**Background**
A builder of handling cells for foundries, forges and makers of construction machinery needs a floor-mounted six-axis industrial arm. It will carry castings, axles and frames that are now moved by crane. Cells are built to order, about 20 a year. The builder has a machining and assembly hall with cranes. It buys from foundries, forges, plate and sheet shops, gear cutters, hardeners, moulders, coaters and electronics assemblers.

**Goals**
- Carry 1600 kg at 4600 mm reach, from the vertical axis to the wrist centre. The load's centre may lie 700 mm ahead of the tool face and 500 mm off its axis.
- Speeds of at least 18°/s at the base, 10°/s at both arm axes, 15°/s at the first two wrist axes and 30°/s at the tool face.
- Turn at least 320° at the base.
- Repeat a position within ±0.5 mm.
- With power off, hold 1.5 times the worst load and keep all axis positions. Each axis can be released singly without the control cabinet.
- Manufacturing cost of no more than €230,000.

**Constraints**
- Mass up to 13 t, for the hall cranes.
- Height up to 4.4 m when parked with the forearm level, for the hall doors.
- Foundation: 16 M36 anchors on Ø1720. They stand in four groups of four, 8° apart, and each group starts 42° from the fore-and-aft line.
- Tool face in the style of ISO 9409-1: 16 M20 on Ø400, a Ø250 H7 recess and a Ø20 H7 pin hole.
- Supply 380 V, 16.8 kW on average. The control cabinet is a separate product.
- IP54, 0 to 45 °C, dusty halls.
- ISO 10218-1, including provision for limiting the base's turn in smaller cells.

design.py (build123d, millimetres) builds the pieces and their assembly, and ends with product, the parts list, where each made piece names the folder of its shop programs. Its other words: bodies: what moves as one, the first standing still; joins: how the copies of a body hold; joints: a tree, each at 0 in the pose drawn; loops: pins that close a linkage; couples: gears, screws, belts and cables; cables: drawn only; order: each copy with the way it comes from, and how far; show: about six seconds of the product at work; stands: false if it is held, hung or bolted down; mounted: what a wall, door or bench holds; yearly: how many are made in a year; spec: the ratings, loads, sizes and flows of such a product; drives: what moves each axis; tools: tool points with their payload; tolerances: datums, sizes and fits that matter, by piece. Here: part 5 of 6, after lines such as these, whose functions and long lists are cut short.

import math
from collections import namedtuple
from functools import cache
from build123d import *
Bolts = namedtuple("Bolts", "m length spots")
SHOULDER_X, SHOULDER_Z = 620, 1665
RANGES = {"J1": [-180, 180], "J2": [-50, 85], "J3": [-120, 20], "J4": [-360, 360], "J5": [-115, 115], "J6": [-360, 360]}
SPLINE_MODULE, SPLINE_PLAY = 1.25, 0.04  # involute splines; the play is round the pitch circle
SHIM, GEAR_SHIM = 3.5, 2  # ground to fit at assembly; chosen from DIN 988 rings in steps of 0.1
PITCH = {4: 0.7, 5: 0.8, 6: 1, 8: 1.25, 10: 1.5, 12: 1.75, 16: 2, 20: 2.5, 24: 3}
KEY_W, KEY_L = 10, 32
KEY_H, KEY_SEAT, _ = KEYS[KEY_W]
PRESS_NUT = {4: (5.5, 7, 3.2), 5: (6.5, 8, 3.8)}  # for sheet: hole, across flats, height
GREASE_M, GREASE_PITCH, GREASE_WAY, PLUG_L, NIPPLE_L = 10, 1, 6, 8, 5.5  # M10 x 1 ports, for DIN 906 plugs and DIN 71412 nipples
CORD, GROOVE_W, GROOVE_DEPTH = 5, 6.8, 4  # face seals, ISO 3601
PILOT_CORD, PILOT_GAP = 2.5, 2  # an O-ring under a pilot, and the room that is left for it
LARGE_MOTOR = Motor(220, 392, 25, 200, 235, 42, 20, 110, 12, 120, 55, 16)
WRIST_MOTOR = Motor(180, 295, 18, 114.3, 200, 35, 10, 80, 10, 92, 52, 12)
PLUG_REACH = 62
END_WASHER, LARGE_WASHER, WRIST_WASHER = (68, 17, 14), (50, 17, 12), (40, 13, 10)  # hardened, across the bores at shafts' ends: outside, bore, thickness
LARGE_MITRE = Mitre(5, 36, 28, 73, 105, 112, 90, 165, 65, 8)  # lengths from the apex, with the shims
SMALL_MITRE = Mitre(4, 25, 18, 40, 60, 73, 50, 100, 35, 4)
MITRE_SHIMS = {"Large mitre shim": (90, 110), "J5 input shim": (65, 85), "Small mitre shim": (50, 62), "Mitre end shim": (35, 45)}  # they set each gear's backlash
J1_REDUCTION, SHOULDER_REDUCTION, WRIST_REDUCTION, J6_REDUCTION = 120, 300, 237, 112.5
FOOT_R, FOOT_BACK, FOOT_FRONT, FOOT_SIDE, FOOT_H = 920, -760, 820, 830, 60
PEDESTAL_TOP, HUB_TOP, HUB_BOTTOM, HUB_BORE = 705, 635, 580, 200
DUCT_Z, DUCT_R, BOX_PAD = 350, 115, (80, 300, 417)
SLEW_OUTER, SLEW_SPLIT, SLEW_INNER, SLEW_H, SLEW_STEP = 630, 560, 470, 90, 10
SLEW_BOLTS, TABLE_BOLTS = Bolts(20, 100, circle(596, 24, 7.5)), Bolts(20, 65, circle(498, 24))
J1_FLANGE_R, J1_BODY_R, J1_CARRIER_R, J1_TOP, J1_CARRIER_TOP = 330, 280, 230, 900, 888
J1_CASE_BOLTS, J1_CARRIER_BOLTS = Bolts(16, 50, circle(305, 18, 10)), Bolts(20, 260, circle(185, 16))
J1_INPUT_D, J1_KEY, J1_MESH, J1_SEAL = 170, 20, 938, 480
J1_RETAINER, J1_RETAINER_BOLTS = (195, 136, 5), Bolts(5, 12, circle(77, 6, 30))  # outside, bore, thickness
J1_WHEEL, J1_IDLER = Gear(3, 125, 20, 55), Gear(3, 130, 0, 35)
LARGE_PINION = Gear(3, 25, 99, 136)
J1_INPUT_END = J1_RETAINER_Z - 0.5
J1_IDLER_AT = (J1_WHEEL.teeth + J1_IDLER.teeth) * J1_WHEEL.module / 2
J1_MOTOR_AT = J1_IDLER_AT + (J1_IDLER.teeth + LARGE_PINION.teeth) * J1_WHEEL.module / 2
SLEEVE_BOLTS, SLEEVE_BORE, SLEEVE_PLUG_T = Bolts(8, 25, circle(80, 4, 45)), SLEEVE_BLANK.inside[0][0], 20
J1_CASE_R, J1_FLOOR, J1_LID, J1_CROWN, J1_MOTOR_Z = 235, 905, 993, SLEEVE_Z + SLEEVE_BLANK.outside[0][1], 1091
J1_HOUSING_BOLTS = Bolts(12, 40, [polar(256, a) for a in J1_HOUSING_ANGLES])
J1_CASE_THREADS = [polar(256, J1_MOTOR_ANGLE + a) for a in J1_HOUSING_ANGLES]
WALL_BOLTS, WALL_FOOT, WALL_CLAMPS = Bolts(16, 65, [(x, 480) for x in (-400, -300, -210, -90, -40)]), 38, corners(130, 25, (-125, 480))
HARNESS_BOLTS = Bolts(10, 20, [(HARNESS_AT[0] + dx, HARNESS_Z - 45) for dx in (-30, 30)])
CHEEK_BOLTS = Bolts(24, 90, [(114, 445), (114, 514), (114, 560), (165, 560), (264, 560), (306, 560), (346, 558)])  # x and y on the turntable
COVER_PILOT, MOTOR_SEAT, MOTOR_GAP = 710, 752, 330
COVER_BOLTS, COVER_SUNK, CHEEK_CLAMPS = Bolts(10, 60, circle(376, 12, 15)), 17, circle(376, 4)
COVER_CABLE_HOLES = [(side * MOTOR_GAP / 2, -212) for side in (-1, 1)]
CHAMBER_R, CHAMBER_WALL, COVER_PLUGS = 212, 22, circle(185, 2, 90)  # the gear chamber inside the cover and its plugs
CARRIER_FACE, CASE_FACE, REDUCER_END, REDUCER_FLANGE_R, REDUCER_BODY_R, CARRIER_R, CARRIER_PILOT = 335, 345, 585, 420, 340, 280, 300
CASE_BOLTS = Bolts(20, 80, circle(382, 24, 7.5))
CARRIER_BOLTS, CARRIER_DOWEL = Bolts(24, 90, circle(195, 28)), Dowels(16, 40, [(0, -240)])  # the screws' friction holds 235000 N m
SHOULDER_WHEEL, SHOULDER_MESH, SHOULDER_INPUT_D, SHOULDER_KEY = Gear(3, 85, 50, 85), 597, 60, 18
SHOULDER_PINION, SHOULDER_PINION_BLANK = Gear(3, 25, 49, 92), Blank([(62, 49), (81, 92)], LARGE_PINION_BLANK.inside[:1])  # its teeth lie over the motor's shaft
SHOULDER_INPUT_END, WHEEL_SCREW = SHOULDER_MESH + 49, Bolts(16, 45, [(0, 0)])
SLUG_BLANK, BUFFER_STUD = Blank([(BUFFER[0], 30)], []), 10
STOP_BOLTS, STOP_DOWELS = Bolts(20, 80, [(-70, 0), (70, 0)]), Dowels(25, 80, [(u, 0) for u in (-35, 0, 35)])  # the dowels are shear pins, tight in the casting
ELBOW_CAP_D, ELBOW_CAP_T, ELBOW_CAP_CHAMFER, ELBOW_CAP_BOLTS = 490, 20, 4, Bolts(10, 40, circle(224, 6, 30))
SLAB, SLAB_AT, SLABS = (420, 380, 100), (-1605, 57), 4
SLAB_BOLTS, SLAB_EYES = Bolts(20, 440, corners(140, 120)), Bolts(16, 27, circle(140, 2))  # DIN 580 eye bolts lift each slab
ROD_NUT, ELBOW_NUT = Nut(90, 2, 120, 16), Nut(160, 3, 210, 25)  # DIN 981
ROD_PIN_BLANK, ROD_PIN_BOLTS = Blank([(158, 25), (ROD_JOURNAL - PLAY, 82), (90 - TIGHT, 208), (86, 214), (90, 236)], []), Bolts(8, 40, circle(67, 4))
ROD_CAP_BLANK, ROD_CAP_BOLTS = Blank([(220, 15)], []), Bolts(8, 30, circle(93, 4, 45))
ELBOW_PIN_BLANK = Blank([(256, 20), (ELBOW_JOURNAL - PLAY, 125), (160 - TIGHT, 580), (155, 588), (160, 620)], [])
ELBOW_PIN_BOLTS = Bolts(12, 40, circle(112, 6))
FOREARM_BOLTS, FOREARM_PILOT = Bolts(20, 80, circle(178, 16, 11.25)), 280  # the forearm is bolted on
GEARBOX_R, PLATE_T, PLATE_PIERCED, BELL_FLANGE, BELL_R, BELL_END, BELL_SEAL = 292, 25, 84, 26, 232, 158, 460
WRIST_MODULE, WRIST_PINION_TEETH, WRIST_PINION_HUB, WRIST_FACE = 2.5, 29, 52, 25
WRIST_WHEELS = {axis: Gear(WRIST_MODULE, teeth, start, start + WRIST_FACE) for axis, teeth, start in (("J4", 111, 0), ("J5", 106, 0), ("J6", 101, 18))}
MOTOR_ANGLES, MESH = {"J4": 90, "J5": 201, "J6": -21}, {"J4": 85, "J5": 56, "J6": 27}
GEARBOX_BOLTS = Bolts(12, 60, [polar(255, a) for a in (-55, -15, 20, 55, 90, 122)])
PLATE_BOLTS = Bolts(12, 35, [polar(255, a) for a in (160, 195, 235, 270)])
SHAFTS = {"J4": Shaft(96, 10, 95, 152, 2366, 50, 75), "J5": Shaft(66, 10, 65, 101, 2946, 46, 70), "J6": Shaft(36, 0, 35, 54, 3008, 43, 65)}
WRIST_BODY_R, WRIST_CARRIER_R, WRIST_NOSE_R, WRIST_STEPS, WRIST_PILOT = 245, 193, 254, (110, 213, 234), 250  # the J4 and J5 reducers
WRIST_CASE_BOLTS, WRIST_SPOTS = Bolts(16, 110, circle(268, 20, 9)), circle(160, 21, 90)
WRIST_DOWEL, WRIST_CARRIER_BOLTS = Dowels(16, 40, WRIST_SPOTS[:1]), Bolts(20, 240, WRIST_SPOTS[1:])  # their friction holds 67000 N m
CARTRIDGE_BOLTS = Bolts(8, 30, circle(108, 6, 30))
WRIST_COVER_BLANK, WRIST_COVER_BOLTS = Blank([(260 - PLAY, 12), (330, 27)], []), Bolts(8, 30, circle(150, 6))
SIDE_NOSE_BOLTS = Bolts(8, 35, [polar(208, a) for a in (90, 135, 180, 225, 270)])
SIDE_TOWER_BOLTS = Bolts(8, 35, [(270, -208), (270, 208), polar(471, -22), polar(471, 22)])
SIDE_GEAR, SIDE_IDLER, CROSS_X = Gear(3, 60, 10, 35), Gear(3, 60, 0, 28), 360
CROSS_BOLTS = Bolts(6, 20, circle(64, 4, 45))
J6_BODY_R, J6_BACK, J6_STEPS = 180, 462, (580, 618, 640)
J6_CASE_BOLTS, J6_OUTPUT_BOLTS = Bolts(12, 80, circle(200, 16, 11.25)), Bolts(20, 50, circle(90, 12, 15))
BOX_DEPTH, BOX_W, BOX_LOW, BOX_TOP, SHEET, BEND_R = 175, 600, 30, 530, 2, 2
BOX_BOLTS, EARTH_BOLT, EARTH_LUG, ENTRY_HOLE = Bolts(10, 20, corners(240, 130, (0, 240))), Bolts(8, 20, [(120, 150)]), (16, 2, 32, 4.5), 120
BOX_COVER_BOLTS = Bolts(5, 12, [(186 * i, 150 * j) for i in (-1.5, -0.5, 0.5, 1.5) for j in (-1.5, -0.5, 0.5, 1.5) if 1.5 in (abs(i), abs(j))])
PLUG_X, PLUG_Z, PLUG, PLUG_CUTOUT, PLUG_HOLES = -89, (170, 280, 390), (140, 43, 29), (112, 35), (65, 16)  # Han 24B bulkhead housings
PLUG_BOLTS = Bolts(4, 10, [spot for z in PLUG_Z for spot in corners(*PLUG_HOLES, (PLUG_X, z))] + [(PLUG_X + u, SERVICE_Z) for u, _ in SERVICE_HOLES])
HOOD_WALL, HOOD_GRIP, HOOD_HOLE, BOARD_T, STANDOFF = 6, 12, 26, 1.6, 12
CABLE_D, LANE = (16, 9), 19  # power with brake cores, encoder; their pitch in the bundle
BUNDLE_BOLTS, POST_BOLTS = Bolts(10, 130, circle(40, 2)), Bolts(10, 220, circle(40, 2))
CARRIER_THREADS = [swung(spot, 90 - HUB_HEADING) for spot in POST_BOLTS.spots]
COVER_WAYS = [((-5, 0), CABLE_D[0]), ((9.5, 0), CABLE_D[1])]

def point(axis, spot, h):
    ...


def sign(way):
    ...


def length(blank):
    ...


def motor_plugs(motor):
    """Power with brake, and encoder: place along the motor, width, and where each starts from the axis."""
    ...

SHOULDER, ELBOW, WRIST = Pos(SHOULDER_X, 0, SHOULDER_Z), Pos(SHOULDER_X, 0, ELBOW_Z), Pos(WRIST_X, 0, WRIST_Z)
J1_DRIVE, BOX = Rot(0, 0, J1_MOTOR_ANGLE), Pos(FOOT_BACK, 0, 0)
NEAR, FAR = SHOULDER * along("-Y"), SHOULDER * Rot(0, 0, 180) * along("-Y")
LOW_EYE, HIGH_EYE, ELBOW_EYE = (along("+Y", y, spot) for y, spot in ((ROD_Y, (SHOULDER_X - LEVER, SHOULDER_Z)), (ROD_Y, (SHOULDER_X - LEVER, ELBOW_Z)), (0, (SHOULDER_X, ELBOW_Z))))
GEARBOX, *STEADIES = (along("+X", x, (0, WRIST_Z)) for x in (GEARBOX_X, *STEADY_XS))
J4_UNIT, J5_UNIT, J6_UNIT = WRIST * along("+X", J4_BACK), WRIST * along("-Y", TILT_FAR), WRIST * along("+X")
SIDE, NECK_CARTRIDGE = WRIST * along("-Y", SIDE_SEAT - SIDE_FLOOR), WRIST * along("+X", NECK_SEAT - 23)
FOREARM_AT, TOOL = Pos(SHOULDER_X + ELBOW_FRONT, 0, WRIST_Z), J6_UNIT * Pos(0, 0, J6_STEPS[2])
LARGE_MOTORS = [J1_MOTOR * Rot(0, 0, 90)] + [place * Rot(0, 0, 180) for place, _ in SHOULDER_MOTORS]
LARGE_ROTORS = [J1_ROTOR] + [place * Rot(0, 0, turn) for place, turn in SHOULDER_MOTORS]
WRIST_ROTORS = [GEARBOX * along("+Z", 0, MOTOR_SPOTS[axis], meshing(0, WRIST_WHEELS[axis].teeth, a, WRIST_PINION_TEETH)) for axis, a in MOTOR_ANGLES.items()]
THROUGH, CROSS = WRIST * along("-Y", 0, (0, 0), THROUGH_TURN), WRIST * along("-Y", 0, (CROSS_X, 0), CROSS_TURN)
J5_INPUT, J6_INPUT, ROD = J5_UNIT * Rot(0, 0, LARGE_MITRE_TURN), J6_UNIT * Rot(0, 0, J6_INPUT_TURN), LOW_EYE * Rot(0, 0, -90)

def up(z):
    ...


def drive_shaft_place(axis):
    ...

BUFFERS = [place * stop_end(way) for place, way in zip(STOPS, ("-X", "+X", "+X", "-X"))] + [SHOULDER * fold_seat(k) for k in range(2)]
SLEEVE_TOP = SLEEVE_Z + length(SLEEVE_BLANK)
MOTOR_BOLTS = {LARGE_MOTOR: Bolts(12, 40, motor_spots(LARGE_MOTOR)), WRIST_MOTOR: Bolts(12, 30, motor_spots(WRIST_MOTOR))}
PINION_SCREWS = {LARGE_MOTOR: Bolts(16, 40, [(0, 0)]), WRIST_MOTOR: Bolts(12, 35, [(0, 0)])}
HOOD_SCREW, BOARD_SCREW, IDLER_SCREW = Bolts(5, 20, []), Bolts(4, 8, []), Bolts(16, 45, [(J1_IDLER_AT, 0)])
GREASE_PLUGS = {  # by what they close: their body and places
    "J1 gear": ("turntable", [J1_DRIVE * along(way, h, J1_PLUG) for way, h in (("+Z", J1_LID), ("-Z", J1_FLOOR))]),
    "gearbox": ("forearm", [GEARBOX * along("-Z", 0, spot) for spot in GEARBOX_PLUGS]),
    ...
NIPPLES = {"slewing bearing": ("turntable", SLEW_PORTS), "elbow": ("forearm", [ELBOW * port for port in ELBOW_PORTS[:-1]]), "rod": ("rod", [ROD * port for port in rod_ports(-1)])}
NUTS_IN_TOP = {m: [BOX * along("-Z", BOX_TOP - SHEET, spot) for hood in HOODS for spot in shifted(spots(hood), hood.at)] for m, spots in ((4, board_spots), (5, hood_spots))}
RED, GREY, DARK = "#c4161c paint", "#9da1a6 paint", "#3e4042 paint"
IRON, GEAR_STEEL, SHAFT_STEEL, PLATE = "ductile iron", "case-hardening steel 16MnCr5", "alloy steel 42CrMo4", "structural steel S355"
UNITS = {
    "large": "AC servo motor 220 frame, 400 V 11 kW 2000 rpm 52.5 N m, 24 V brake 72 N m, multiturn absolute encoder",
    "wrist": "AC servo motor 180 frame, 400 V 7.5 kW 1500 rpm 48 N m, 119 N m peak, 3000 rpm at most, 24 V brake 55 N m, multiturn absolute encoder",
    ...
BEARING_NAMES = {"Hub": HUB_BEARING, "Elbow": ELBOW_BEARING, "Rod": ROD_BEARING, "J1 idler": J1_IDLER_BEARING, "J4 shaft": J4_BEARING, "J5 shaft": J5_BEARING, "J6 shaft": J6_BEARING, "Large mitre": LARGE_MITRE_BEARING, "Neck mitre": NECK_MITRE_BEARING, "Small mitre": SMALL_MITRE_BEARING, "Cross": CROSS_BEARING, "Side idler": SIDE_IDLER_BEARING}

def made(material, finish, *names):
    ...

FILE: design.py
def threads(way, h, spots, d, depth, male=False, pitch=None):
    return [{"male": male, "d": d, "pitch": pitch or PITCH[d], "from": list(point(way, spot, h)), "to": list(point(way, spot, h - sign(way) * depth))} for spot in spots]


def bought(name, grams, finish="steel", material="steel", tapped_holes=None):
    return {"bought": name, "grams": grams, "finish": finish, "material": material} | ({"threads": tapped_holes} if tapped_holes else {})


def screw(bolts, finish="blackened steel", standard="ISO4762"):
    return {"bought": f"{standard} M{bolts.m}x{bolts.length}", "finish": finish}


def end_washer(outer, bore, thick):
    return bought(f"shaft end washer {bore} x {outer} x {thick}, hardened to 45 HRC", round(0.0062 * (outer**2 - bore**2) * thick))


def large_screw(bolts):
    return bought(f"socket cap screw ISO 4762 M{bolts.m}x{bolts.length} 12.9", round(0.0062 * bolts.m**2 * (bolts.length + 2 * bolts.m)), "blackened steel", tapped_holes=threads("+Z", 0, [(0, 0)], bolts.m, bolts.length, True))


PIECES = {
    **made(IRON, RED, "Pedestal", "J1 gear housing", "Lower arm", "Elbow housing", "Forearm", "Wrist gear case", "Wrist housing", "Tilting housing", "Side cover"),
    **made(IRON, GREY, "Turntable", "Rear wall", "Near cheek", "Far cheek", "Shoulder cover"),
    **made(IRON, DARK, "Lever"),
    **made("aluminium A356", RED, "Battery hood", "Brake release hood"),
    **made(GEAR_STEEL, "steel", "Large pinion", "Shoulder pinion", "J1 wheel", "J1 idler", "Shoulder wheel", "J4 pinion", "J5 pinion", "J6 pinion", "J4 wheel", "J5 wheel", "J6 wheel", "Side gear", "Side idler"),
    **made(SHAFT_STEEL, "steel", "Rod pin", "Elbow pin", "Rod sleeve", "Elbow sleeve", "J1 idler pin", "Side idler pin", "Through shaft", "Cross shaft", "J4 shaft", "J5 shaft", "J6 shaft"),
    **made(SHAFT_STEEL, "#3e4042 blackened steel", "Tool flange"),
    **made(PLATE, RED, "Rod", "Motor plate", "Elbow cap", "Rod cap", "Wrist cover", "Side floor plate"),
    **made(PLATE, "steel", "Neck cartridge", "Cross cartridge", "J1 wheel retainer", "J1 shim", "Cheek shim"),
    **made(PLATE, "zinc steel", "Cable sleeve", "Stop block"),
    **made("aluminium 1050-H14", "aluminium", "Crush slug"),
    **made("aluminium 6061-T6", "aluminium", "Clamp post"),
    **made("mild steel S235", GREY, "Harness bracket"),
    **made("mild steel S235", DARK, "Counterweight slab"),
    **made("mild steel S235", RED, "Box cover"),
    **made("steel DC01", RED, "Connector box", "Box shell"),
    **made("acetal (POM)", "white plastic", "Steady bush", "Thrust ring"),
    **made("rubber NBR", "black rubber", "Battery gasket", "Brake release gasket", "Box gasket"),
    **made("FR4", "green", "Encoder battery board", "Brake release board"),
    "Lever cap": {"folder": "rod_cap", "material": PLATE, "finish": DARK},
    "Slewing bearing outer ring": bought(UNITS["slew"], 165000),
    "Slewing bearing inner ring": bought(UNITS["slew"], 195000, tapped_holes=threads("+Z", SLEW_H + SLEW_STEP, TABLE_BOLTS.spots, TABLE_BOLTS.m, 42)),
    "J1 reducer case": bought(UNITS["J1"], 165000, DARK, tapped_holes=threads("+Z", J1_TOP, J1_CASE_THREADS, J1_HOUSING_BOLTS.m, 27)),
    "J1 reducer carrier": bought(UNITS["J1"], 210000),
    "J1 reducer input": bought(UNITS["J1"], 22000, tapped_holes=threads("+Z", J1_INPUT_END, J1_RETAINER_BOLTS.spots, J1_RETAINER_BOLTS.m, 12)),
    "Shoulder reducer case": bought(UNITS["shoulder"], 290000, GREY),
    "Shoulder reducer carrier": bought(UNITS["shoulder"], 300000, tapped_holes=threads("-Z", CARRIER_FACE, CARRIER_BOLTS.spots, CARRIER_BOLTS.m, 44) + threads("-Z", CARRIER_FACE - 8, CARRIER_THREADS, POST_BOLTS.m, 24)),
    "Shoulder reducer input": bought(UNITS["shoulder"], 9500, tapped_holes=threads("+Z", SHOULDER_INPUT_END, WHEEL_SCREW.spots, WHEEL_SCREW.m, 36)),
    "Wrist reducer case": bought(UNITS["J45"], 135000, RED, tapped_holes=threads("+Z", WRIST_STEPS[2], SIDE_NOSE_BOLTS.spots, SIDE_NOSE_BOLTS.m, 20)),
    "Wrist reducer carrier": bought(UNITS["J45"], 125000),
    "J4 reducer input": bought(UNITS["J45"], 12000),
    "J5 reducer input": bought(UNITS["J45"], 16000),
    "J6 reducer case": bought(UNITS["J6"], 48000, RED),
    "J6 reducer carrier": bought(UNITS["J6"], 78000, RED, tapped_holes=threads("+Z", J6_STEPS[2], J6_OUTPUT_BOLTS.spots, J6_OUTPUT_BOLTS.m, 38)),
    "J6 reducer input": bought(UNITS["J6"], 2300),
    "Large motor stator": bought(UNITS["large"], 50000, DARK, "aluminium"),
    "Large motor rotor": bought(UNITS["large"], 20000, tapped_holes=threads("+Z", LARGE_MOTOR.tip, [(0, 0)], LARGE_MOTOR.screw, 36)),
    "Wrist motor stator": bought(UNITS["wrist"], 26000, DARK, "aluminium"),
    "Wrist motor rotor": bought(UNITS["wrist"], 10000, tapped_holes=threads("+Z", WRIST_MOTOR.tip, [(0, 0)], WRIST_MOTOR.screw, 36)),
    **{f"{name} bearing {part} ring": bought(f"{b.name}, {b.bore} x {b.outer} x {b.width}", b.grams // 2) for name, b in BEARING_NAMES.items() for part in ("inner", "outer")},
    "Large mitre gear": bought("hardened mitre gear, module 5, 36 teeth", 5200),
    "Small mitre gear": bought("hardened mitre gear, module 4, 25 teeth", 1150),
    "Large splined mitre gear": bought(f"hardened mitre gear, module 5, 36 teeth, splined bore {LARGE_MITRE.bore} x {SPLINE_MODULE}", 5200),
    "Small splined mitre gear": bought(f"hardened mitre gear, module 4, 25 teeth, splined bore {SMALL_MITRE.bore} x {SPLINE_MODULE}", 1150),
    **{name: bought(f"shim ring DIN 988 {bore}x{outer}, thickness chosen at assembly", round(0.0062 * (outer**2 - bore**2) * GEAR_SHIM)) for name, (bore, outer) in MITRE_SHIMS.items()},
    "Key": bought(f"parallel key DIN 6885 A {KEY_W}x{KEY_H}x{KEY_L}", 19),
    "Rod locknut": bought("locknut KM18, M90x2, self-locking", 550, tapped_holes=threads("-Z", 0, [(0, 0)], ROD_NUT.thread, ROD_NUT.thick, pitch=ROD_NUT.pitch)),
    "Elbow locknut": bought("locknut KM32, M160x3, self-locking", 2600, tapped_holes=threads("-Z", 0, [(0, 0)], ELBOW_NUT.thread, ELBOW_NUT.thick, pitch=ELBOW_NUT.pitch)),
    "Rod seal": bought("shaft seal DIN 3760 A 110x140x12", 90, "black rubber", "rubber NBR"),
    "Elbow seal": bought("shaft seal DIN 3760 A 190x240x15", 260, "black rubber", "rubber NBR"),
    "Sleeve seal": bought("shaft seal DIN 3760 A 130x160x12", 105, "black rubber", "rubber NBR"),
    "Carrier cap": bought("sealing cap VK 47x7", 14, "black rubber", "rubber NBR"),
    "Chamber O-ring": {"bought": f"ORING {2 * CHAMBER_R + CHAMBER_WALL - CORD}x{CORD}", "material": "rubber FKM"},
    "Gear case O-ring": {"bought": f"ORING {BELL_SEAL - CORD}x{CORD}", "material": "rubber FKM"},
    "J1 housing O-ring": {"bought": f"ORING {J1_SEAL - CORD}x{CORD}", "material": "rubber FKM"},
    **{name + " O-ring": {"bought": f"ORING {round(pilot) - 2 * PILOT_CORD:g}x{PILOT_CORD}", "material": "rubber FKM"} for name, pilot in {"Large motor": LARGE_MOTOR.pilot, "Wrist motor": WRIST_MOTOR.pilot, "Wrist cover": WRIST_COVER_BLANK.outside[0][0]}.items()},
    "Hood sealing washer": bought("bonded seal M5, 5.7 x 9 x 1, with an NBR lip", 0.3, "zinc steel"),
    "Shoulder buffer": bought("polyurethane buffer 50 x 10, M10 x 40 stud", 70, "black rubber", "TPU", threads("+Z", 0, [(0, 0)], 10, length(SLUG_BLANK) + BUFFER_STUD, True)),
    "J5 buffer": bought("polyurethane buffer 52 x 9, M10 stud", 55, "#c4161c plastic", "TPU", threads("+Z", 0, [(0, 0)], 10, 10, True)),
    "Harness grommet": bought("split cable grommet for a 76 hole in a 5 wall, gripping 6 cables", 55, "black rubber", "rubber NBR"),
    "Arm grommet": bought("split cable grommet for a 76 hole in a 28 wall, gripping 6 cables", 150, "black rubber", "rubber NBR"),
    "Sleeve grommet": bought("split cable plug for a 116 bore, gripping 16 cables", 280, "black rubber", "rubber NBR"),
    "Sleeve edge guard": bought("edge guard ring for a 116 bore", 65, "black rubber", "rubber NBR"),
    "Deck plug": bought("push-in plug for a 36 hole", 32, "#9da1a6 plastic", "rubber NBR"),
    "Bundle clamp": bought("split cable clamp 110 x 40 x 110 with a rubber insert, gripping 6 cables", 480, "black plastic", "PA6"),
    "Entry grommet": bought("split cable grommet for a 120 hole, gripping 16 cables", 95, "black rubber", "rubber NBR"),
    "Cover grommet": bought("split cable grommet for a 40 hole, gripping 2 cables", 42, "black rubber", "rubber NBR"),
    "Box grommet": bought("cable grommet for a 26 hole", 5, "black rubber", "rubber NBR"),
    "Locating bush": bought("locating bush 13 m6 x 8.5 x 14", 8),
    **{name: bought("screw plug DIN 906 M10x1, with sealant", 4, finish, tapped_holes=threads("+Z", 0, [(0, 0)], GREASE_M, PLUG_L, True, GREASE_PITCH)) for name, finish in (("Grease plug", RED), ("Shoulder cover plug", GREY))},
    "Grease nipple": bought("grease nipple DIN 71412 A M10x1", 7, "zinc steel", tapped_holes=threads("+Z", 0, [(0, 0)], GREASE_M, NIPPLE_L, True, GREASE_PITCH)),
    **{name: end_washer(*END_WASHER) for name in ("J1 idler washer", "Wheel washer")},
    "Stop dowel": bought("hardened dowel with an air flat ISO 8735 25 m6 x 80", 305),
    "Steady pin": bought("spring pin ISO 8752 5x40", 4, "blackened steel", "spring steel"),
    "Side idler circlip": bought("circlip for bores DIN 472 62x2", 11, "blackened steel", "spring steel"),
    "Earth lug": bought("ring lug 16 mm2 for M8, with a serrated contact washer", 12, "tin", "copper"),
    "Large pinion washer": end_washer(*LARGE_WASHER),
    "Wrist pinion washer": end_washer(*WRIST_WASHER),
    "Base connector": bought("heavy-duty bulkhead connector Han 24B, keyed, with a frame for six modules", 420, "grey paint", "aluminium"),
    "Service socket": bought("flanged inlet with a cap, 2 poles, keyed, 24 V 16 A", 40, "black plastic", "PA6"),
    "Board spacer": bought("hexagon spacer M4 x 12, male and female", 4, "brass", "brass", threads("+Z", 0, [(0, 0)], 4, 6, True) + threads("+Z", STANDOFF, [(0, 0)], 4, 8)),
    "Cheek dowel": {"bought": "ISO2338 20x80"},
    "Gearbox dowel": {"bought": "ISO2338 10x70"},
    "Clocking dowel": bought("hardened and ground diamond dowel pin 16 m6 x 40", 48),
    "Cheek screw": large_screw(CHEEK_BOLTS),
    "Shoulder carrier screw": large_screw(CARRIER_BOLTS),
    **{name + " screw": screw(bolts) for name, bolts in {
        "Slewing ring": SLEW_BOLTS, "Turntable": TABLE_BOLTS, "J1 case": J1_CASE_BOLTS, "J1 carrier": J1_CARRIER_BOLTS, "J1 housing": J1_HOUSING_BOLTS, "Sleeve": SLEEVE_BOLTS,
        "Wall": WALL_BOLTS, "Shoulder case": CASE_BOLTS, "Stop": STOP_BOLTS, "Large motor": MOTOR_BOLTS[LARGE_MOTOR],
        "Elbow pin": ELBOW_PIN_BOLTS, "Forearm": FOREARM_BOLTS, "Gearbox": GEARBOX_BOLTS, "Plate": PLATE_BOLTS, "Wrist motor": MOTOR_BOLTS[WRIST_MOTOR],
        "Wrist carrier": WRIST_CARRIER_BOLTS, "Flange": J6_OUTPUT_BOLTS, "Box": BOX_BOLTS, "Connector": PLUG_BOLTS, "Earth": EARTH_BOLT, "Board": BOARD_SCREW, "Hood": HOOD_SCREW}.items()},
    **{name + " screw, thread lock": screw(bolts) for name, bolts in {"J1 idler": IDLER_SCREW, "Wheel": WHEEL_SCREW, "Bracket": HARNESS_BOLTS, "Post": POST_BOLTS, "Clamp": BUNDLE_BOLTS, "Large pinion": PINION_SCREWS[LARGE_MOTOR], "Wrist pinion": PINION_SCREWS[WRIST_MOTOR]}.items()},
    **{f"Press nut M{m}": bought(f"press nut M{m} for {SHEET} mm sheet", 1, "zinc steel", tapped_holes=threads("+Z", high, [(0, 0)], m, high + SHEET - 0.2)) for m, (_, _, high) in PRESS_NUT.items()},
    "Wrist case screw": screw(WRIST_CASE_BOLTS, RED),
    "Side cover screw": screw(SIDE_NOSE_BOLTS, RED),
    "J6 case screw": screw(J6_CASE_BOLTS, RED),
    "Slab screw": large_screw(SLAB_BOLTS),
    "Shoulder cover screw": screw(COVER_BOLTS, GREY),
    "Cartridge screw": screw(CARTRIDGE_BOLTS, standard="ISO10642"),
    "Cross cartridge screw, thread lock": screw(CROSS_BOLTS, standard="ISO10642"),
    "Retainer screw, thread lock": screw(J1_RETAINER_BOLTS, standard="ISO10642"),
    "Box cover screw": screw(BOX_COVER_BOLTS, RED, "ISO10642"),
    "Wrist cover screw": screw(WRIST_COVER_BOLTS, RED, "ISO10642"),
    "Rod cap screw": screw(ROD_CAP_BOLTS, RED, "ISO10642"),
    "Rod pin screw": screw(ROD_PIN_BOLTS, standard="ISO10642"),
    "Lever cap screw": screw(ROD_CAP_BOLTS, DARK, "ISO10642"),
    "Elbow cap screw": screw(ELBOW_CAP_BOLTS, RED, "ISO10642"),
}
PIECES["Rod pin"]["threads"] = threads("+Z", length(ROD_PIN_BLANK), [(0, 0)], ROD_NUT.thread, 22, True, ROD_NUT.pitch)
PIECES["Elbow pin"]["threads"] = threads("+Z", length(ELBOW_PIN_BLANK), [(0, 0)], ELBOW_NUT.thread, 32, True, ELBOW_NUT.pitch)


def one(*names, k=1):
    return [f"{name}-{k}" for name in names]


def lot(name, count, *which):
    """The copies of a piece that comes in lots of so many, or of a set of screws: the first lot, or those asked for."""
    count = len(count.spots) if isinstance(count, Bolts) else count
    return [f"{name}-{count * k + n + 1}" for k in which or (0,) for n in range(count)]


def rings(name, side, *numbers):
    return [f"{name} bearing {side} ring-{k}" for k in numbers or (1,)]


def bearing(name, k=1):
    return rings(name, "inner", k) + rings(name, "outer", k)


def pivot(k, cap):
    """What the fork at one end of the rod carries."""
    return one("Rod pin", "Rod sleeve", "Rod locknut", k=k) + lot("Rod pin screw", ROD_PIN_BOLTS, k - 1) + rings("Rod", "inner", 2 * k - 1, 2 * k) + lot(cap, 2) + lot(cap + " screw", ROD_CAP_BOLTS, 0, 1)


def stop_set(*blocks):
    return lot("Stop block", 1, *blocks) + lot("Stop dowel", 3, *blocks) + lot("Stop screw", STOP_BOLTS, *blocks)


def buffer_set(*which):
    return lot("Crush slug", 1, *which) + lot("Shoulder buffer", 1, *which)


def fittings(name, table, what):
    """The copies of a plug or nipple that serve one chamber or bearing."""
    served = [key for key, (_, places) in table.items() for _ in places]
    return [f"{name}-{k}" for k, key in enumerate(served, 1) if key == what]


def plugs(what):
    return fittings("Grease plug", GREASE_PLUGS, what)


def nipples(what):
    return fittings("Grease nipple", NIPPLES, what)


LARGE_PINIONS = one("Large pinion") + lot("Shoulder pinion", 4)
LARGE_ROTOR_NAMES = ("J1 rotor", "J2 rear rotor", "J2 front rotor", "J3 front rotor", "J3 rear rotor")
BODIES = {
    "base": one("Pedestal"),
    "turntable": one("Turntable", "Slewing bearing inner ring", "J1 reducer case", "J1 gear housing", "J1 housing O-ring", "J1 idler pin", "J1 idler washer", "J1 idler screw, thread lock", "Cable sleeve", "Sleeve grommet", "Sleeve edge guard", "Rear wall", "Harness bracket", "Harness grommet", "Far cheek", "Near cheek")
    + rings("J1 idler", "inner") + lot("Turntable screw", TABLE_BOLTS) + lot("J1 case screw", J1_CASE_BOLTS) + lot("J1 housing screw", J1_HOUSING_BOLTS) + lot("Sleeve screw", SLEEVE_BOLTS) + lot("Wall screw", WALL_BOLTS)
    + lot("Bracket screw, thread lock", HARNESS_BOLTS) + lot("Cheek screw", CHEEK_BOLTS, 0, 1) + lot("Cheek dowel", 4) + lot("Cheek shim", 2) + lot("Deck plug", 2) + lot("Shoulder reducer case", 2) + lot("Shoulder case screw", CASE_BOLTS, 0, 1) + lot("Shoulder cover", 2)
    + lot("Chamber O-ring", 2) + lot("Cover grommet", 4) + lot("Shoulder cover screw", COVER_BOLTS, 0, 1) + lot("Shoulder cover plug", 4) + lot("Large motor O-ring", 5) + stop_set(0, 1, 2, 3) + buffer_set(0, 1, 2, 3) + lot("Large motor stator", 5) + lot("Large motor screw", 20),
    "lower arm": one("Lower arm", "Shoulder reducer carrier", "Elbow pin", "Elbow sleeve", "Elbow locknut", "Arm grommet") + stop_set(4) + buffer_set(4, 5) + lot("Shoulder carrier screw", CARRIER_BOLTS) + ["Clocking dowel-5", "Carrier cap-1"] + rings("Hub", "outer")
    + lot("Bundle clamp", 3) + lot("Clamp post", 2) + lot("Post screw, thread lock", 2) + lot("Clamp screw, thread lock", 4) + rings("Elbow", "inner", 1, 2) + lot("Elbow pin screw", ELBOW_PIN_BOLTS) + lot("Elbow cap", 2) + lot("Elbow cap screw", ELBOW_CAP_BOLTS, 0, 1),
    "lever": ["Lever-1", "Shoulder reducer carrier-2"] + stop_set(5) + lot("Shoulder carrier screw", CARRIER_BOLTS, 1) + ["Clocking dowel-6", "Carrier cap-2"] + rings("Hub", "inner") + lot("Counterweight slab", SLABS) + lot("Slab screw", SLAB_BOLTS) + pivot(1, "Lever cap"),
    "rod": one("Rod") + rings("Rod", "outer", 1, 2, 3, 4) + lot("Rod seal", 4),

    "forearm": one("Elbow housing", "Clocking dowel", "Forearm", "Wrist gear case", "Gear case O-ring", "Motor plate", "Wrist reducer case") + rings("Elbow", "outer", 1, 2) + lot("Elbow seal", 2) + pivot(2, "Rod cap") + lot("Forearm screw", FOREARM_BOLTS)
    + lot("Bundle clamp", 1, 3, 4) + lot("Clamp post", 2, 1) + lot("Post screw, thread lock", 2, 1) + lot("Clamp screw, thread lock", 2, 2)
    + lot("Gearbox dowel", 2) + lot("Gearbox screw", GEARBOX_BOLTS) + lot("Plate screw", PLATE_BOLTS) + lot("Wrist motor O-ring", 3) + lot("Wrist motor stator", 3) + lot("Wrist motor screw", 12) + lot("Wrist case screw", WRIST_CASE_BOLTS) + rings("J4 shaft", "outer") + rings("J6 shaft", "outer"),
    "wrist": one("Wrist housing", "Neck cartridge", "Wrist cover", "Wrist cover O-ring") + lot("Wrist reducer carrier", 2) + lot("Clocking dowel", 1, 1, 2) + lot("Wrist carrier screw", WRIST_CARRIER_BOLTS, 0, 1) + lot("J5 buffer", 2) + lot("Cartridge screw", CARTRIDGE_BOLTS)
    + rings("Large mitre", "outer") + lot("Wrist cover screw", WRIST_COVER_BOLTS),
    "hand": one("Tilting housing", "Cross cartridge", "Side idler pin", "Side floor plate", "Side cover", "J6 reducer case") + ["Wrist reducer case-2"] + lot("Wrist case screw", WRIST_CASE_BOLTS, 1) + rings("Cross", "outer", 1, 2, 3)
    + rings("Side idler", "inner") + lot("Locating bush", 2) + lot("Cross cartridge screw, thread lock", CROSS_BOLTS) + lot("Side cover screw", len(SIDE_NOSE_BOLTS.spots + SIDE_TOWER_BOLTS.spots)) + lot("J6 case screw", J6_CASE_BOLTS),
    "flange": one("Tool flange", "J6 reducer carrier") + ["Clocking dowel-4", "Carrier cap-3"] + lot("Flange screw", J6_OUTPUT_BOLTS),
    "J1 input": one("J1 reducer input", "J1 wheel", "J1 wheel retainer") + lot("Retainer screw, thread lock", J1_RETAINER_BOLTS),
    "J1 idler": one("J1 idler") + rings("J1 idler", "outer"),
    **{f"{axis} input": one("Shoulder reducer input", "Shoulder wheel", "Wheel washer", "Wheel screw, thread lock", k=k) for k, axis in enumerate(("J2", "J3"), 1)},
    **{name: one("Large motor rotor", "Large pinion washer", "Large pinion screw, thread lock", k=k) + [LARGE_PINIONS[k - 1]] for k, name in enumerate(LARGE_ROTOR_NAMES, 1)},
    **{f"{axis} rotor": one("Wrist motor rotor", "Wrist pinion washer", "Wrist pinion screw, thread lock", k=k) + one(f"{axis} pinion") for k, axis in enumerate(SHAFTS, 1)},
    "J4 shaft": one("J4 shaft", "J4 wheel", "J4 reducer input", "Key") + rings("J4 shaft", "inner") + rings("J5 shaft", "outer"),
    "J5 shaft": one("J5 shaft", "J5 wheel", "Large splined mitre gear", "Large mitre shim") + ["Key-2"] + rings("J5 shaft", "inner") + rings("Large mitre", "inner") + rings("Neck mitre", "outer"),
    "J6 shaft": one("J6 shaft", "J6 wheel", "Small splined mitre gear", "Small mitre shim", "Thrust ring") + lot("Steady bush", 2) + lot("Steady pin", 2) + ["Key-3"] + rings("J6 shaft", "inner") + rings("Neck mitre", "inner"),
    "J5 input": one("J5 reducer input", "Large mitre gear", "J5 input shim") + ["Key-8"] + rings("Small mitre", "outer"),
    "through shaft": one("Through shaft", "Small mitre gear", "Mitre end shim", "Side gear") + ["Small mitre shim-2", "Key-4", "Key-5"] + rings("Small mitre", "inner") + rings("Cross", "inner"),
    "side idler": one("Side idler", "Side idler circlip") + rings("Side idler", "outer"),
    "cross shaft": ["Cross shaft-1", "Key-6", "Key-7"] + one("Small mitre gear", "Mitre end shim", "Side gear", k=2) + rings("Cross", "inner", 2, 3),
    "J6 input": ["J6 reducer input-1", "Key-9"] + one("Small mitre gear", "Mitre end shim", k=3),
}
for table, copies in ((GREASE_PLUGS, plugs), (NIPPLES, nipples)):
    for what, (body, _) in table.items():
        BODIES[body] += copies(what)
SIDE_NUTS, FRONT_NUTS = lot("Press nut M4", PLUG_BOLTS), lot("Press nut M5", BOX_COVER_BOLTS)
TOP_NUTS = [f"Press nut M{m}-{k}" for m, before in ((4, SIDE_NUTS), (5, FRONT_NUTS)) for k, _ in enumerate(NUTS_IN_TOP[m], len(before) + 1)]
PRESSED = {
    "Connector box-1": SIDE_NUTS + one("Entry grommet"),
    "Harness bracket-1": one("Harness grommet"),
    **{f"Shoulder cover-{k + 1}": lot("Cover grommet", 2, k) for k in range(2)},
    "Box shell-1": FRONT_NUTS + TOP_NUTS + lot("Box grommet", 2),
    "Far cheek-1": lot("Stop dowel", 6),
    "Near cheek-1": lot("Stop dowel", 6, 1),
    "Turntable-1": lot("Cheek dowel", 4) + lot("Deck plug", 2),
    "J1 reducer carrier-1": one("Sleeve seal"),
    "Cable sleeve-1": one("Sleeve grommet", "Sleeve edge guard"),
    **{f"Shoulder reducer carrier-{k}": one("Carrier cap", k=k) for k in (1, 2)},
    "Wrist housing-1": lot("Clocking dowel", 1, 1, 2),
    "J6 reducer carrier-1": ["Carrier cap-3"],
    "Tool flange-1": ["Clocking dowel-4"],
    "J1 reducer input-1": one("J1 wheel"),
    "J1 idler-1": rings("J1 idler", "outer"),
    "J1 idler pin-1": rings("J1 idler", "inner"),
    "Shoulder reducer input-1": ["Shoulder wheel-1"],
    "Shoulder reducer input-2": ["Shoulder wheel-2"],
    "Lower arm-1": rings("Hub", "outer") + lot("Stop dowel", 3, 4) + one("Arm grommet") + ["Clocking dowel-5"],
    "Lever-1": lot("Stop dowel", 3, 5) + ["Clocking dowel-6"],
    "Rod-1": rings("Rod", "outer", 1, 2, 3, 4) + lot("Rod seal", 4),
    "Elbow housing-1": rings("Elbow", "outer", 1, 2) + lot("Elbow seal", 2) + lot("Gearbox dowel", 2) + one("Clocking dowel"),
    "Wrist gear case-1": rings("J4 shaft", "outer"),
    "Motor plate-1": rings("J6 shaft", "outer"),
    "J4 wheel-1": one("J4 shaft") + rings("J4 shaft", "inner") + rings("J5 shaft", "outer"),
    "J5 wheel-1": one("J5 shaft") + rings("J5 shaft", "inner"),
    "J6 wheel-1": one("J6 shaft") + rings("J6 shaft", "inner"),
    "J6 shaft-1": lot("Steady pin", 2),
    "Neck cartridge-1": rings("Large mitre", "outer"),
    "Large splined mitre gear-1": rings("Large mitre", "inner") + rings("Neck mitre", "outer"),
    "Large mitre gear-1": one("J5 reducer input") + rings("Small mitre", "outer"),
    "Small splined mitre gear-1": rings("Neck mitre", "inner"),
    "Small mitre gear-1": rings("Small mitre", "inner"),
    "Through shaft-1": ["Small mitre gear-1", "Side gear-1"] + rings("Cross", "inner"),
    "Cross shaft-1": ["Small mitre gear-2", "Side gear-2"] + rings("Cross", "inner", 2, 3),
    "Tilting housing-1": lot("Locating bush", 2),
    "Cross cartridge-1": rings("Cross", "outer", 2, 3),
    "Side cover-1": one("Side idler pin") + rings("Cross", "outer"),
    "Side idler pin-1": rings("Side idler", "inner"),
    "Side idler-1": rings("Side idler", "outer"),
    "J6 reducer input-1": ["Small mitre gear-3"],
}

X, Y, Z = Vector(1, 0, 0), Vector(0, 1, 0), Vector(0, 0, 1)


def hinge(name, on, place, axis, moves=None, **more):
    return {"name": name, "type": "hinge", "on": on, "moves": moves or name, "at": list(place.position), "axis": list(axis), **more}


def main_axis(name, on, moves, place, axis, **more):
    return hinge(name, on, place, axis, moves, range=RANGES[name], **more)


JOINTS = [
    main_axis("J1", "base", "turntable", up(PEDESTAL_TOP + SLEW_H / 2), Z),  # J1 and J4 to J6 end at the controller's limits
    # J3 is the forearm's angle from the horizontal. The controller keeps lever and lower arm within FOLD, with a buffer past either end,
    # so no one angle of the other axis frees the whole range of J2 or of J3; "after" names the nearest
    main_axis("J2", "turntable", "lower arm", SHOULDER, Y, after={"J3": -20}),
    main_axis("J3", "turntable", "lever", SHOULDER, -Y, after={"J2": 50}),
    hinge("elbow", "lower arm", ELBOW, -Y, "forearm"),
    hinge("rod", "lever", LOW_EYE, Y),
    main_axis("J4", "forearm", "wrist", J4_UNIT * up(WRIST_STEPS[0]), X),
    main_axis("J5", "wrist", "hand", WRIST, -Y),
    main_axis("J6", "hand", "flange", TOOL, X),
    hinge("J1 input", "turntable", up(J1_MESH), Z),
    hinge("J1 idler", "turntable", J1_DRIVE * Pos(J1_IDLER_AT, 0, J1_MESH), Z),
    hinge("J2 input", "turntable", FAR * up(SHOULDER_MESH), Y),
    hinge("J3 input", "turntable", NEAR * up(SHOULDER_MESH), -Y),
    *(hinge(name, "turntable", place, axis) for name, place, axis in zip(LARGE_ROTOR_NAMES, LARGE_ROTORS, (Z, Y, Y, -Y, -Y))),
    *(hinge(f"{axis} rotor", "forearm", place, X) for axis, place in zip(SHAFTS, WRIST_ROTORS)),
    hinge("J4 shaft", "forearm", J4_UNIT, X),
    hinge("J5 shaft", "forearm", GEARBOX * up(MESH["J4"]), X),
    hinge("J6 shaft", "forearm", GEARBOX * up(PLATE_T), X),
    hinge("J5 input", "hand", J5_UNIT, -Y),
    hinge("through shaft", "hand", THROUGH, -Y),
    hinge("side idler", "hand", SIDE * Pos(CROSS_X / 2, 0, 0), -Y),
    hinge("cross shaft", "hand", CROSS, -Y),
    hinge("J6 input", "hand", J6_UNIT * up(J6_BACK), X),
]


def geared(follows, drive, ratio, follower, driver, **more):
    return {"follows": follows, "drive": drive, "ratio": ratio, "between": [follower, driver], **more}


SHOULDER_SPUR = SHOULDER_WHEEL.teeth / SHOULDER_PINION.teeth
COUPLES = [
    geared("J1 input", "J1", -J1_REDUCTION, "J1 reducer input-1", "J1 reducer carrier-1", unit=True),
    geared("J1 idler", "J1 input", -J1_WHEEL.teeth / J1_IDLER.teeth, "J1 idler-1", "J1 wheel-1"),
    geared("J1 rotor", "J1 idler", -J1_IDLER.teeth / LARGE_PINION.teeth, "Large pinion-1", "J1 idler-1"),
    *(geared(f"{axis} input", axis, SHOULDER_REDUCTION, *one("Shoulder reducer input", "Shoulder reducer carrier", k=k), unit=True) for k, axis in enumerate(("J2", "J3"), 1)),
    *(geared(name, name[:2] + " input", -SHOULDER_SPUR, LARGE_PINIONS[k - 1], f"Shoulder wheel-{k // 2}") for k, name in enumerate(LARGE_ROTOR_NAMES[1:], 2)),
    geared("J4 shaft", "J4", WRIST_REDUCTION, "J4 reducer input-1", "Wrist reducer carrier-1", unit=True),
    geared("J5 input", "J5", -WRIST_REDUCTION, "J5 reducer input-1", "Wrist reducer carrier-2", unit=True),
    # The wrist is a differential: the J5 shaft also turns with J4, and the J6 shaft with J4 and J5. A couple names one driver
    geared("J5 shaft", "J5 input", 1 - 1 / WRIST_REDUCTION, "Large splined mitre gear-1", "Large mitre gear-1"),
    geared("J6 input", "J6", J6_REDUCTION, "J6 reducer input-1", "J6 reducer carrier-1", unit=True),
    geared("cross shaft", "J6 input", -1, "Small mitre gear-2", "Small mitre gear-3"),
    geared("side idler", "cross shaft", -1, "Side idler-1", "Side gear-2"),
    geared("through shaft", "side idler", -1, "Side gear-1", "Side idler-1"),
    geared("J6 shaft", "through shaft", 1, "Small splined mitre gear-1", "Small mitre gear-1"),
    *(geared(f"{axis} rotor", f"{axis} shaft", -wheel.teeth / WRIST_PINION_TEETH, f"{axis} pinion-1", f"{axis} wheel-1") for axis, wheel in WRIST_WHEELS.items()),
]


def drive(joint, motor, k, rated, peak, speed, **more):
    return {"joint": joint, "by": one(motor + " motor stator", motor + " motor rotor", k=k), "rated": rated, "peak": peak, "speed": speed, "brake": True, **more}


DRIVES = [
    drive("J1", "Large", 1, 26000, 52000, 20),
    # The rod takes the forearm's moment to J3: with 1600 kg, J2 holds 80000 N m at most and J3 75000; their brakes hold 147000 each.
    # A pair of motors drives each of the two, at 2040 rpm for full speed; "by" names the first of the pair
    drive("J2", "Large", 2, 91000, 182000, 12),
    drive("J3", "Large", 4, 91000, 182000, 12),
    # At 907, 866 and 392 to 1 the wrist's rated torques take 38, 41 and 28 N m of a motor's 48, and full speed 2870, 2740 and 2610 of its 3000 rpm.
    # J4 and J5 give their rated torque without a break up to 12 degrees a second; above that, in a move, it comes from the motor's short-time range
    drive("J4", "Wrist", 1, 29380, 58000, 19),
    drive("J5", "Wrist", 2, 29380, 58000, 19, **{"with": "J4"}),
    drive("J6", "Wrist", 3, 8815, 17600, 40, **{"with": "J5"}),  # its motor turns with J4 too
]


# ---- Order of assembly
def put(copies, way=None, travel=0):
    return {"put": copies} | ({"from": list(way), "travel": travel} if way else {})


def group(name, first, *steps):
    return {"group": name, "steps": [put(first), *steps]}


def key_in(k, place):
    return put([f"Key-{k}"], Plane(place).x_dir, 20)


def motor_steps(size, k, pinion, shaft):
    """A motor gets its pinion on the bench and goes in the way that its shaft points."""
    name = f"{size} motor {k}"
    return [
        group(name, one(size + " motor stator", size + " motor rotor", k=k), put([pinion], shaft, 110), put(one(size + " pinion washer", k=k), shaft, 90), put(one(size + " pinion screw, thread lock", k=k), shaft, 130)),
        put(one(size + " motor O-ring", k=k), -shaft, 30), put(["@" + name], -shaft, 200), put(lot(size + " motor screw", 4, k - 1), -shaft, 450)]


def stop_steps(outward, *blocks):
    return [put(lot(name, count, *blocks), outward, 110) for name, count in (("Stop dowel", 3), ("Stop block", 1), ("Stop screw", 2))]


def buffer_steps(*which):
    return [put([copy], Plane(BUFFERS[n]).z_dir, 50) for n in which for copy in buffer_set(n)]


def post_steps(k, clamp, outward):
    return [put(lot("Clamp post", 2, k), outward, 450), put([f"Bundle clamp-{clamp}"], outward, 400), put(lot("Post screw, thread lock", 2, k), outward, 450)]


def reducer_group(k, outward):
    """The wheel is pressed on at the bench, with the input shaft on an anvil that reaches through the carrier."""
    return group(
        f"shoulder reducer {k}", one("Shoulder reducer case", "Shoulder reducer carrier", "Shoulder reducer input", k=k),
        put(one("Shoulder wheel", k=k), outward, 70), put(one("Wheel washer", k=k), outward, 60), put(one("Wheel screw, thread lock", k=k), outward, 70), put(one("Carrier cap", k=k), -outward, 20))


def cheek_steps(name, k, inward):
    return [
        one(name), put([f"@shoulder reducer {k}"], inward, 320), put(lot("Shoulder case screw", CASE_BOLTS, k - 1), inward, 110),
        *stop_steps(inward, 2 * k - 2, 2 * k - 1), *buffer_steps(2 * k - 2, 2 * k - 1)]


def foot_steps(k):
    """The screws and dowels of a cheek's foot go straight down through its roof and drum."""
    return [put(copies, Z, 1300) for copies in (lot("Cheek screw", CHEEK_BOLTS, k), lot("Cheek dowel", 2, k))]


def cover_steps(k, outward):
    return [
        group(f"cover {k}", [f"Shoulder cover-{k}"], put([f"Chamber O-ring-{k}"], -outward, 20), put(lot("Cover grommet", 2, k - 1) + lot("Shoulder cover plug", 2, k - 1), outward, 50)), put([f"@cover {k}"], outward, 100), put(lot("Shoulder cover screw", COVER_BOLTS, k - 1), outward, 150),
        *(step for n in (2 * k, 2 * k + 1) for step in motor_steps("Large", n, LARGE_PINIONS[n - 1], -outward))]


def pivot_steps(k, cap):
    return [
        put([f"Rod pin-{k}"], -Y, 300), put(lot("Rod pin screw", ROD_PIN_BOLTS, k - 1), -Y, 90), put([f"Rod sleeve-{k}"], Y, 120), put([f"Rod locknut-{k}"], Y, 60),
        put([cap + "-1"], -Y, 60), put(lot(cap + " screw", ROD_CAP_BOLTS), -Y, 60), put([cap + "-2"], Y, 60), put(lot(cap + " screw", ROD_CAP_BOLTS, 1), Y, 60)]


def shaft_group(axis, k, wheel, before=(), after=()):
    return group(f"{axis} drive shaft", one(f"{axis} shaft"), *before, key_in(k, drive_shaft_place(axis)), put(wheel, -X, 100), *after)


def mitre_steps(k, runs_in, gear, out):
    """The small mitre gear runs in the face of the large one; out leads from their hubs to their teeth."""
    return [put(bearing(runs_in), out, 40), put([f"Small mitre shim-{k}"], out, 20), put(one(gear), out, 60)]


def port_steps(copies, places):
    return [put([copy], Plane(place).z_dir, 20) for copy, place in zip(copies, places)]


TOWARD_J1_MOTOR = Plane(J1_DRIVE).x_dir
ORDER = [
    put(one("Pedestal")), put(one("Slewing bearing outer ring", "Slewing bearing inner ring"), Z, 100), put(lot("Slewing ring screw", SLEW_BOLTS), Z, 140),
    put(one("Turntable"), Z, 200), put(lot("Turntable screw", TABLE_BOLTS), Z, 200), put(lot("Deck plug", 2) + nipples("slewing bearing"), Z, 160),
    # The J1 shim is ground to the height from the hub to the deck, less the reducer's; the carrier's screws are tightened last, where it then stands
    put(one("J1 shim"), Z, 400), group("J1 reducer", one("J1 reducer case", "J1 reducer carrier", "J1 reducer input"), put(one("Sleeve seal"), -Z, 30)),
    put(["@J1 reducer"], Z, 400), put(lot("J1 case screw", J1_CASE_BOLTS), Z, 160), put(lot("J1 carrier screw", J1_CARRIER_BOLTS), Z, 400), put(one("J1 wheel"), Z, 80), put(one("J1 wheel retainer"), Z, 30), put(lot("Retainer screw, thread lock", J1_RETAINER_BOLTS), Z, 40),
    group("idler", one("J1 idler"), put(bearing("J1 idler"), -Z, 50)),
    group("J1 gear", one("J1 gear housing"), {"put": ["@idler"], "path": [list(-TOWARD_J1_MOTOR * J1_IDLER_AT), [0, 0, -120]]}, put(one("J1 idler pin"), Z, 200), put(one("J1 idler washer"), -Z, 30), put(one("J1 idler screw, thread lock"), -Z, 60), put(["Grease plug-1"], Z, 120), put(["Grease plug-2"], -Z, 40), put(one("J1 housing O-ring"), -Z, 30)),
    put(["@J1 gear"], Z, 150), put(lot("J1 housing screw", J1_HOUSING_BOLTS), Z, 220), group("sleeve", one("Cable sleeve"), put(one("Sleeve edge guard"), -Z, 40)), put(["@sleeve"], Z, 500), put(lot("Sleeve screw", SLEEVE_BOLTS) + one("Sleeve grommet"), Z, 100),
    put(one("Rear wall"), Z, 250), put(lot("Wall screw", WALL_BOLTS), Z, 120),
    put(one("Harness bracket"), -Y, 30), put(lot("Bracket screw, thread lock", HARNESS_BOLTS), -Y, 40), put(one("Harness grommet"), Z, 30),
    # The cheeks' shims are ground so that both bores stand level and at one height, within 0.05; the hub bearing then leads the near cheek to its place
    put(lot("Cheek shim", 2), Z, 200), reducer_group(1, Y), group("far side", *cheek_steps("Far cheek", 1, -Y)), put(["@far side"], Z, 700), *foot_steps(1),
    group("arm", one("Lower arm"), put(bearing("Hub"), -Y, 80), *stop_steps(Y, 4), put(["Clocking dowel-5"], Y, 30), *buffer_steps(4, 5), put(one("Arm grommet") + lot("Bundle clamp", 1, 1, 2), Y, 50), put(lot("Clamp screw, thread lock", 4), Y, 150)),
    put(["@arm"], -Y, 1200), put(lot("Shoulder carrier screw", CARRIER_BOLTS), -Y, 550), *post_steps(0, 1, -Y),
    # The lever lies on the bench with its pocket up; each slab is lowered by its eye bolts over two guide studs, which the screws then replace
    group("weighted lever", one("Lever"), *(put([slab], Y, 450) for slab in lot("Counterweight slab", SLABS)), put(lot("Slab screw", SLAB_BOLTS), Y, 460), *stop_steps(-Y, 5), put(["Clocking dowel-6"], -Y, 30)),
    reducer_group(2, -Y), group("near side", *cheek_steps("Near cheek", 2, Y), put(["@weighted lever"], Y, 120), put(lot("Shoulder carrier screw", CARRIER_BOLTS, 1), Y, 350)),
    put(["@near side"], -Y, 1200), *foot_steps(0),
    *motor_steps("Large", 1, "Large pinion-1", -Z), *cover_steps(1, Y), *cover_steps(2, -Y),
    group("elbow", one("Elbow housing"), put(bearing("Elbow"), -Y, 100), put(["Elbow seal-1"], -Y, 40), put(bearing("Elbow", 2), Y, 100), put(["Elbow seal-2"], Y, 40), put(plugs("elbow") + nipples("elbow"), -Z, 30), put(one("Clocking dowel"), X, 30)), put(["@elbow"], Z, 450),
    put(one("Elbow pin"), -Y, 680), put(lot("Elbow pin screw", ELBOW_PIN_BOLTS), -Y, 80), put(one("Elbow sleeve"), Y, 160), put(one("Elbow locknut"), Y, 60),
    put(["Elbow cap-1"], -Y, 40), put(lot("Elbow cap screw", ELBOW_CAP_BOLTS), -Y, 60), put(["Elbow cap-2"], Y, 40), put(lot("Elbow cap screw", ELBOW_CAP_BOLTS, 1), Y, 60),
    group("rod", one("Rod"), *(step for k, way in enumerate((-Y, Y, -Y, Y), 1) for step in (put(bearing("Rod", k), way, 60), put([f"Rod seal-{k}"], way, 30))),
          *port_steps(plugs("rod") + nipples("rod"), GREASE_PLUGS["rod"][1] + NIPPLES["rod"][1])), put(["@rod"], Z, 2400),
    *pivot_steps(1, "Lever cap"), *pivot_steps(2, "Rod cap"),
    *post_steps(1, 4, Y), put(["Bundle clamp-5"], Y, 50), put(lot("Clamp screw, thread lock", 2, 2), Y, 150),
    put(one("Forearm"), X, 60), put(lot("Forearm screw", FOREARM_BOLTS), X, 1350),
    group("neck", one("Neck cartridge"), put(bearing("Large mitre"), X, 70), put(one("Large mitre shim"), X, 20), put(one("Large splined mitre gear"), X, 80), *mitre_steps(1, "Neck mitre", "Small splined mitre gear", X)),
    group("through", one("Through shaft"), put(one("Mitre end shim"), Y, 70), key_in(4, THROUGH), key_in(5, THROUGH)),
    group("cross", one("Cross cartridge"), put(bearing("Cross", 2), Y, 30), put(one("Cross shaft"), -Y, 380), put(bearing("Cross", 3), -Y, 70), put(["Mitre end shim-2"], Y, 70), key_in(6, CROSS), key_in(7, CROSS), put(["Small mitre gear-2"], Y, 80)),
    group("J5 mitres", one("Large mitre gear"), *mitre_steps(2, "Small mitre", "Small mitre gear", Y)),
    group("J5 reducer", ["Wrist reducer case-2", "Wrist reducer carrier-2", "J5 reducer input-1"], put(one("J5 input shim"), Y, 70), key_in(8, J5_INPUT), put(["@J5 mitres"], Y, 80), put(["@through"], -Y, 420)),
    group("J6 reducer", one("J6 reducer case", "J6 reducer carrier", "J6 reducer input"), put(["Mitre end shim-3"], -X, 70), key_in(9, J6_INPUT), put(["Small mitre gear-3"], -X, 80), put(["Carrier cap-3"], X, 20)),
    group("hand", one("Tilting housing"), put(plugs("hand"), -X, 600), put(lot("Locating bush", 2), -Y, 30), put(["@cross"], -Y, 400), put(lot("Cross cartridge screw, thread lock", CROSS_BOLTS), -Y, 40), put(["@J6 reducer"], X, 140), put(lot("J6 case screw", J6_CASE_BOLTS), X, 180), put(["@J5 reducer"], -Y, 400), put(lot("Wrist case screw", WRIST_CASE_BOLTS, 1), -Y, 200)),
    group("side idler", one("Side idler"), put(bearing("Side idler"), -Y, 40), put(one("Side idler circlip"), -Y, 20)),
    group("side cover", one("Side cover"), put(bearing("Cross"), Y, 70), put(["@side idler"], Y, 50), put(one("Side idler pin"), Y, 80), *port_steps(plugs("side cover"), GREASE_PLUGS["side cover"][1])),
    group("wrist", one("Wrist housing"), put(["J5 buffer-1"], -Z, 120), put(["J5 buffer-2"], Z, 120), put(["Clocking dowel-2"], -X, 30), put(["Clocking dowel-3"], -Y, 120), put(["@neck"], -X, 500), put(lot("Cartridge screw", CARTRIDGE_BOLTS), -X, 50),
          put(["Wrist reducer case-1", "Wrist reducer carrier-1", "J4 reducer input-1"], -X, 60), put(lot("Wrist carrier screw", WRIST_CARRIER_BOLTS), -X, 320)),
    put(["@wrist"], X, 200), put(lot("Wrist case screw", WRIST_CASE_BOLTS), X, 900),
    put(["@hand"], -Y, 550), put(lot("Wrist carrier screw", WRIST_CARRIER_BOLTS, 1), -Y, 320), put(one("Side floor plate"), -Y, 80), put(lot("Side gear", 2), -Y, 70), put(["@side cover"], -Y, 70),
    put(lot("Side cover screw", len(SIDE_NOSE_BOLTS.spots + SIDE_TOWER_BOLTS.spots)), -Y, 130), put(one("Wrist cover O-ring"), Y, 30), put(one("Wrist cover"), Y, 40), put(lot("Wrist cover screw", WRIST_COVER_BOLTS) + plugs("wrist"), Y, 60),
    group("flange", one("Tool flange"), put(["Clocking dowel-4"], -X, 30)), put(["@flange"], X, 40), put(lot("Flange screw", J6_OUTPUT_BOLTS), X, 100),
    group("gear case", one("Wrist gear case"), put(bearing("J4 shaft"), -X, 200), put(one("Gear case O-ring"), -X, 20)), {"put": ["@gear case"], "path": [[-120, 0, 0], [0, 700, 0]]}, put(lot("Gearbox dowel", 2), -X, 90),
    group("J5 wheel and bearing", one("J5 wheel"), put(bearing("J5 shaft"), X, 40)), shaft_group("J5", 2, ["@J5 wheel and bearing"]),
    shaft_group("J4", 1, one("J4 wheel"), after=[put(["@J5 drive shaft"], -X, 3000)]), put(["@J4 drive shaft"], -X, 3000),
    shaft_group("J6", 3, one("J6 wheel"), before=[put(one("Steady bush"), -X, 1500), put(["Steady bush-2"], X, 250), put(lot("Steady pin", 2), Y, 60), put(one("Thrust ring"), -X, 110)]), put(["@J6 drive shaft"], -X, 3000),
    group("plate", one("Motor plate"), put(bearing("J6 shaft"), X, 30)), {"put": ["@plate"], "path": [[-60, 0, 0], [0, 700, 0]]}, put(lot("Gearbox screw", GEARBOX_BOLTS) + lot("Plate screw", PLATE_BOLTS) + plugs("gearbox"), -X, 90),
    *(step for k, axis in enumerate(SHAFTS, 1) for step in motor_steps("Wrist", k, f"{axis} pinion-1", X)),
    group("shell", one("Box shell"), put(TOP_NUTS, -Z, 20), put(FRONT_NUTS, X, 12)), group("box", one("Connector box"), put(SIDE_NUTS, -Y, 20), put(["@shell"], -X, 200)),
    put(["@box"], -X, 50), put(lot("Box screw", BOX_BOLTS) + one("Earth lug", "Entry grommet"), -X, 200), put(one("Earth screw"), -X, 200), put(lot("Base connector", len(PLUG_Z)) + one("Service socket"), Y, 40), put(lot("Connector screw", PLUG_BOLTS), Y, 50),
    put(one("Box gasket"), -X, 20), put(one("Box cover"), -X, 20), put(lot("Box cover screw", BOX_COVER_BOLTS), -X, 30),
    put(lot("Box grommet", 2), Z, 20), put(lot("Board spacer", 8), Z, 20), put(one("Encoder battery board", "Brake release board"), Z, 20), put(lot("Board screw", 8), Z, 20),
    put(one("Battery gasket", "Brake release gasket"), Z, 40), put(one("Battery hood", "Brake release hood"), Z, 60), put(lot("Hood sealing washer", 8), Z, 140), put(lot("Hood screw", 8), Z, 140),
]


# ---- Harness. A cable is its motor's power (kind 0) or encoder lead (kind 1).
POWER_BAYS = [(1, 0), (0, 0), (0, 1), (0, 2), (0, 3), (1, 1), (1, 2), (1, 3)]  # socket and module of each motor, from J1's to J6's
BRAKE_SOCKETS = [POWER_BAYS[k][0] for k in (0, 1, 3, 5, 6, 7)]


def via(body, place, heading):
    return [body, list(Vector(place)), list(Vector(heading).normalized())]


def plug(body, place, motor, kind):
    return via(body, (place * Pos(0, -motor.frame / 2 - PLUG_REACH, motor_plugs(motor)[kind][0])).position, Plane(place).y_dir)


def base_run(k, kind, u, v):
    """From the socket through the box, the duct and the J1 sleeve, where it takes the lane (u, v)."""
    socket, bay = POWER_BAYS[k]
    x = FOOT_BACK + PLUG_X + (LANE * (bay - 1.5) if kind == 0 else 12 * (k - 3.5))
    z, u, v = PLUG_Z[2 if kind else socket], u * LANE, v * LANE
    return [
        via("base", (x, BOX_W / 2 - 18, z), -Y), via("base", (FOOT_BACK - 120 + v, 90 + v, DUCT_Z - u + (z - DUCT_Z) / 4), (0, -2, (DUCT_Z - z) / 100)),
        via("base", (FOOT_BACK - SHEET - 3, v, DUCT_Z - u), X), via("base", (-560, v, DUCT_Z - u), X),
        *(via("turntable", (u, v, high), Z) for high in (HUB_BOTTOM, SLEEVE_TOP + 3))]


def j1_run(kind):
    """Over the gear housing and round the motor."""
    at = lambda r, t, z: (J1_DRIVE * Pos(r, t, z)).position
    tip, side = J1_MOTOR_AT + LARGE_MOTOR.frame / 2 + PLUG_REACH, -140 - LANE * kind
    high = J1_MOTOR_Z - motor_plugs(LARGE_MOTOR)[kind][0]
    stops = [((115, -LANE * kind, 1085), (1, 0, 0)), ((470, side, 1080), (1, 0, 0)), ((tip - 10, side, high - 110), (1, 0, 1.2)), ((tip + 60, side / 2, high - 20), (0, 1, 0.45))]
    return base_run(0, kind, -0.5 - kind, -1.5) + [via("turntable", at(*place), at(*heading)) for place, heading in stops] + [plug("turntable", LARGE_MOTORS[0], LARGE_MOTOR, kind)]


def shoulder_run(k, kind):
    """Into the cheek, up through its drum and out of the cover under the motor."""
    place = LARGE_MOTORS[k]
    side, front = math.copysign(1, place.position.Y), math.copysign(1, place.position.X - SHOULDER_X)
    at = lambda x, out, z: (SHOULDER_X + x, side * out, SHOULDER_Z + z)
    slot, deep, hole, low = -150 + 12 * front, 547 + LANE * kind, front * (MOTOR_GAP / 2 + COVER_WAYS[kind][0][0]), COVER_CABLE_HOLES[0][1]
    bend = (3.6, 4.2)[kind] * CABLE_D[kind]
    stops = [
        ((100 + 7 * front, side * (95 - 7 * front), 1115 - LANE * kind), (1, side, 0)), (at(slot, 440, -565 - LANE * kind), side * Y), (at(slot, deep, -440), Z),
        *[(at(-20, deep, -305), X)] * (front > 0), (at(hole, MOTOR_SEAT - 45, low), side * Y), (at(hole, MOTOR_SEAT + 6, low), side * Y),
        (at(hole + 8 * front * kind, MOTOR_SEAT - motor_plugs(LARGE_MOTOR)[kind][0] - bend, -LARGE_MOTOR.frame / 2 - PLUG_REACH - bend), side * Y)]
    return base_run(k, kind, 0.5 + kind, side * (1 - front / 2)) + [via("turntable", *stop) for stop in stops] + [plug("turntable", place, LARGE_MOTOR, kind)]
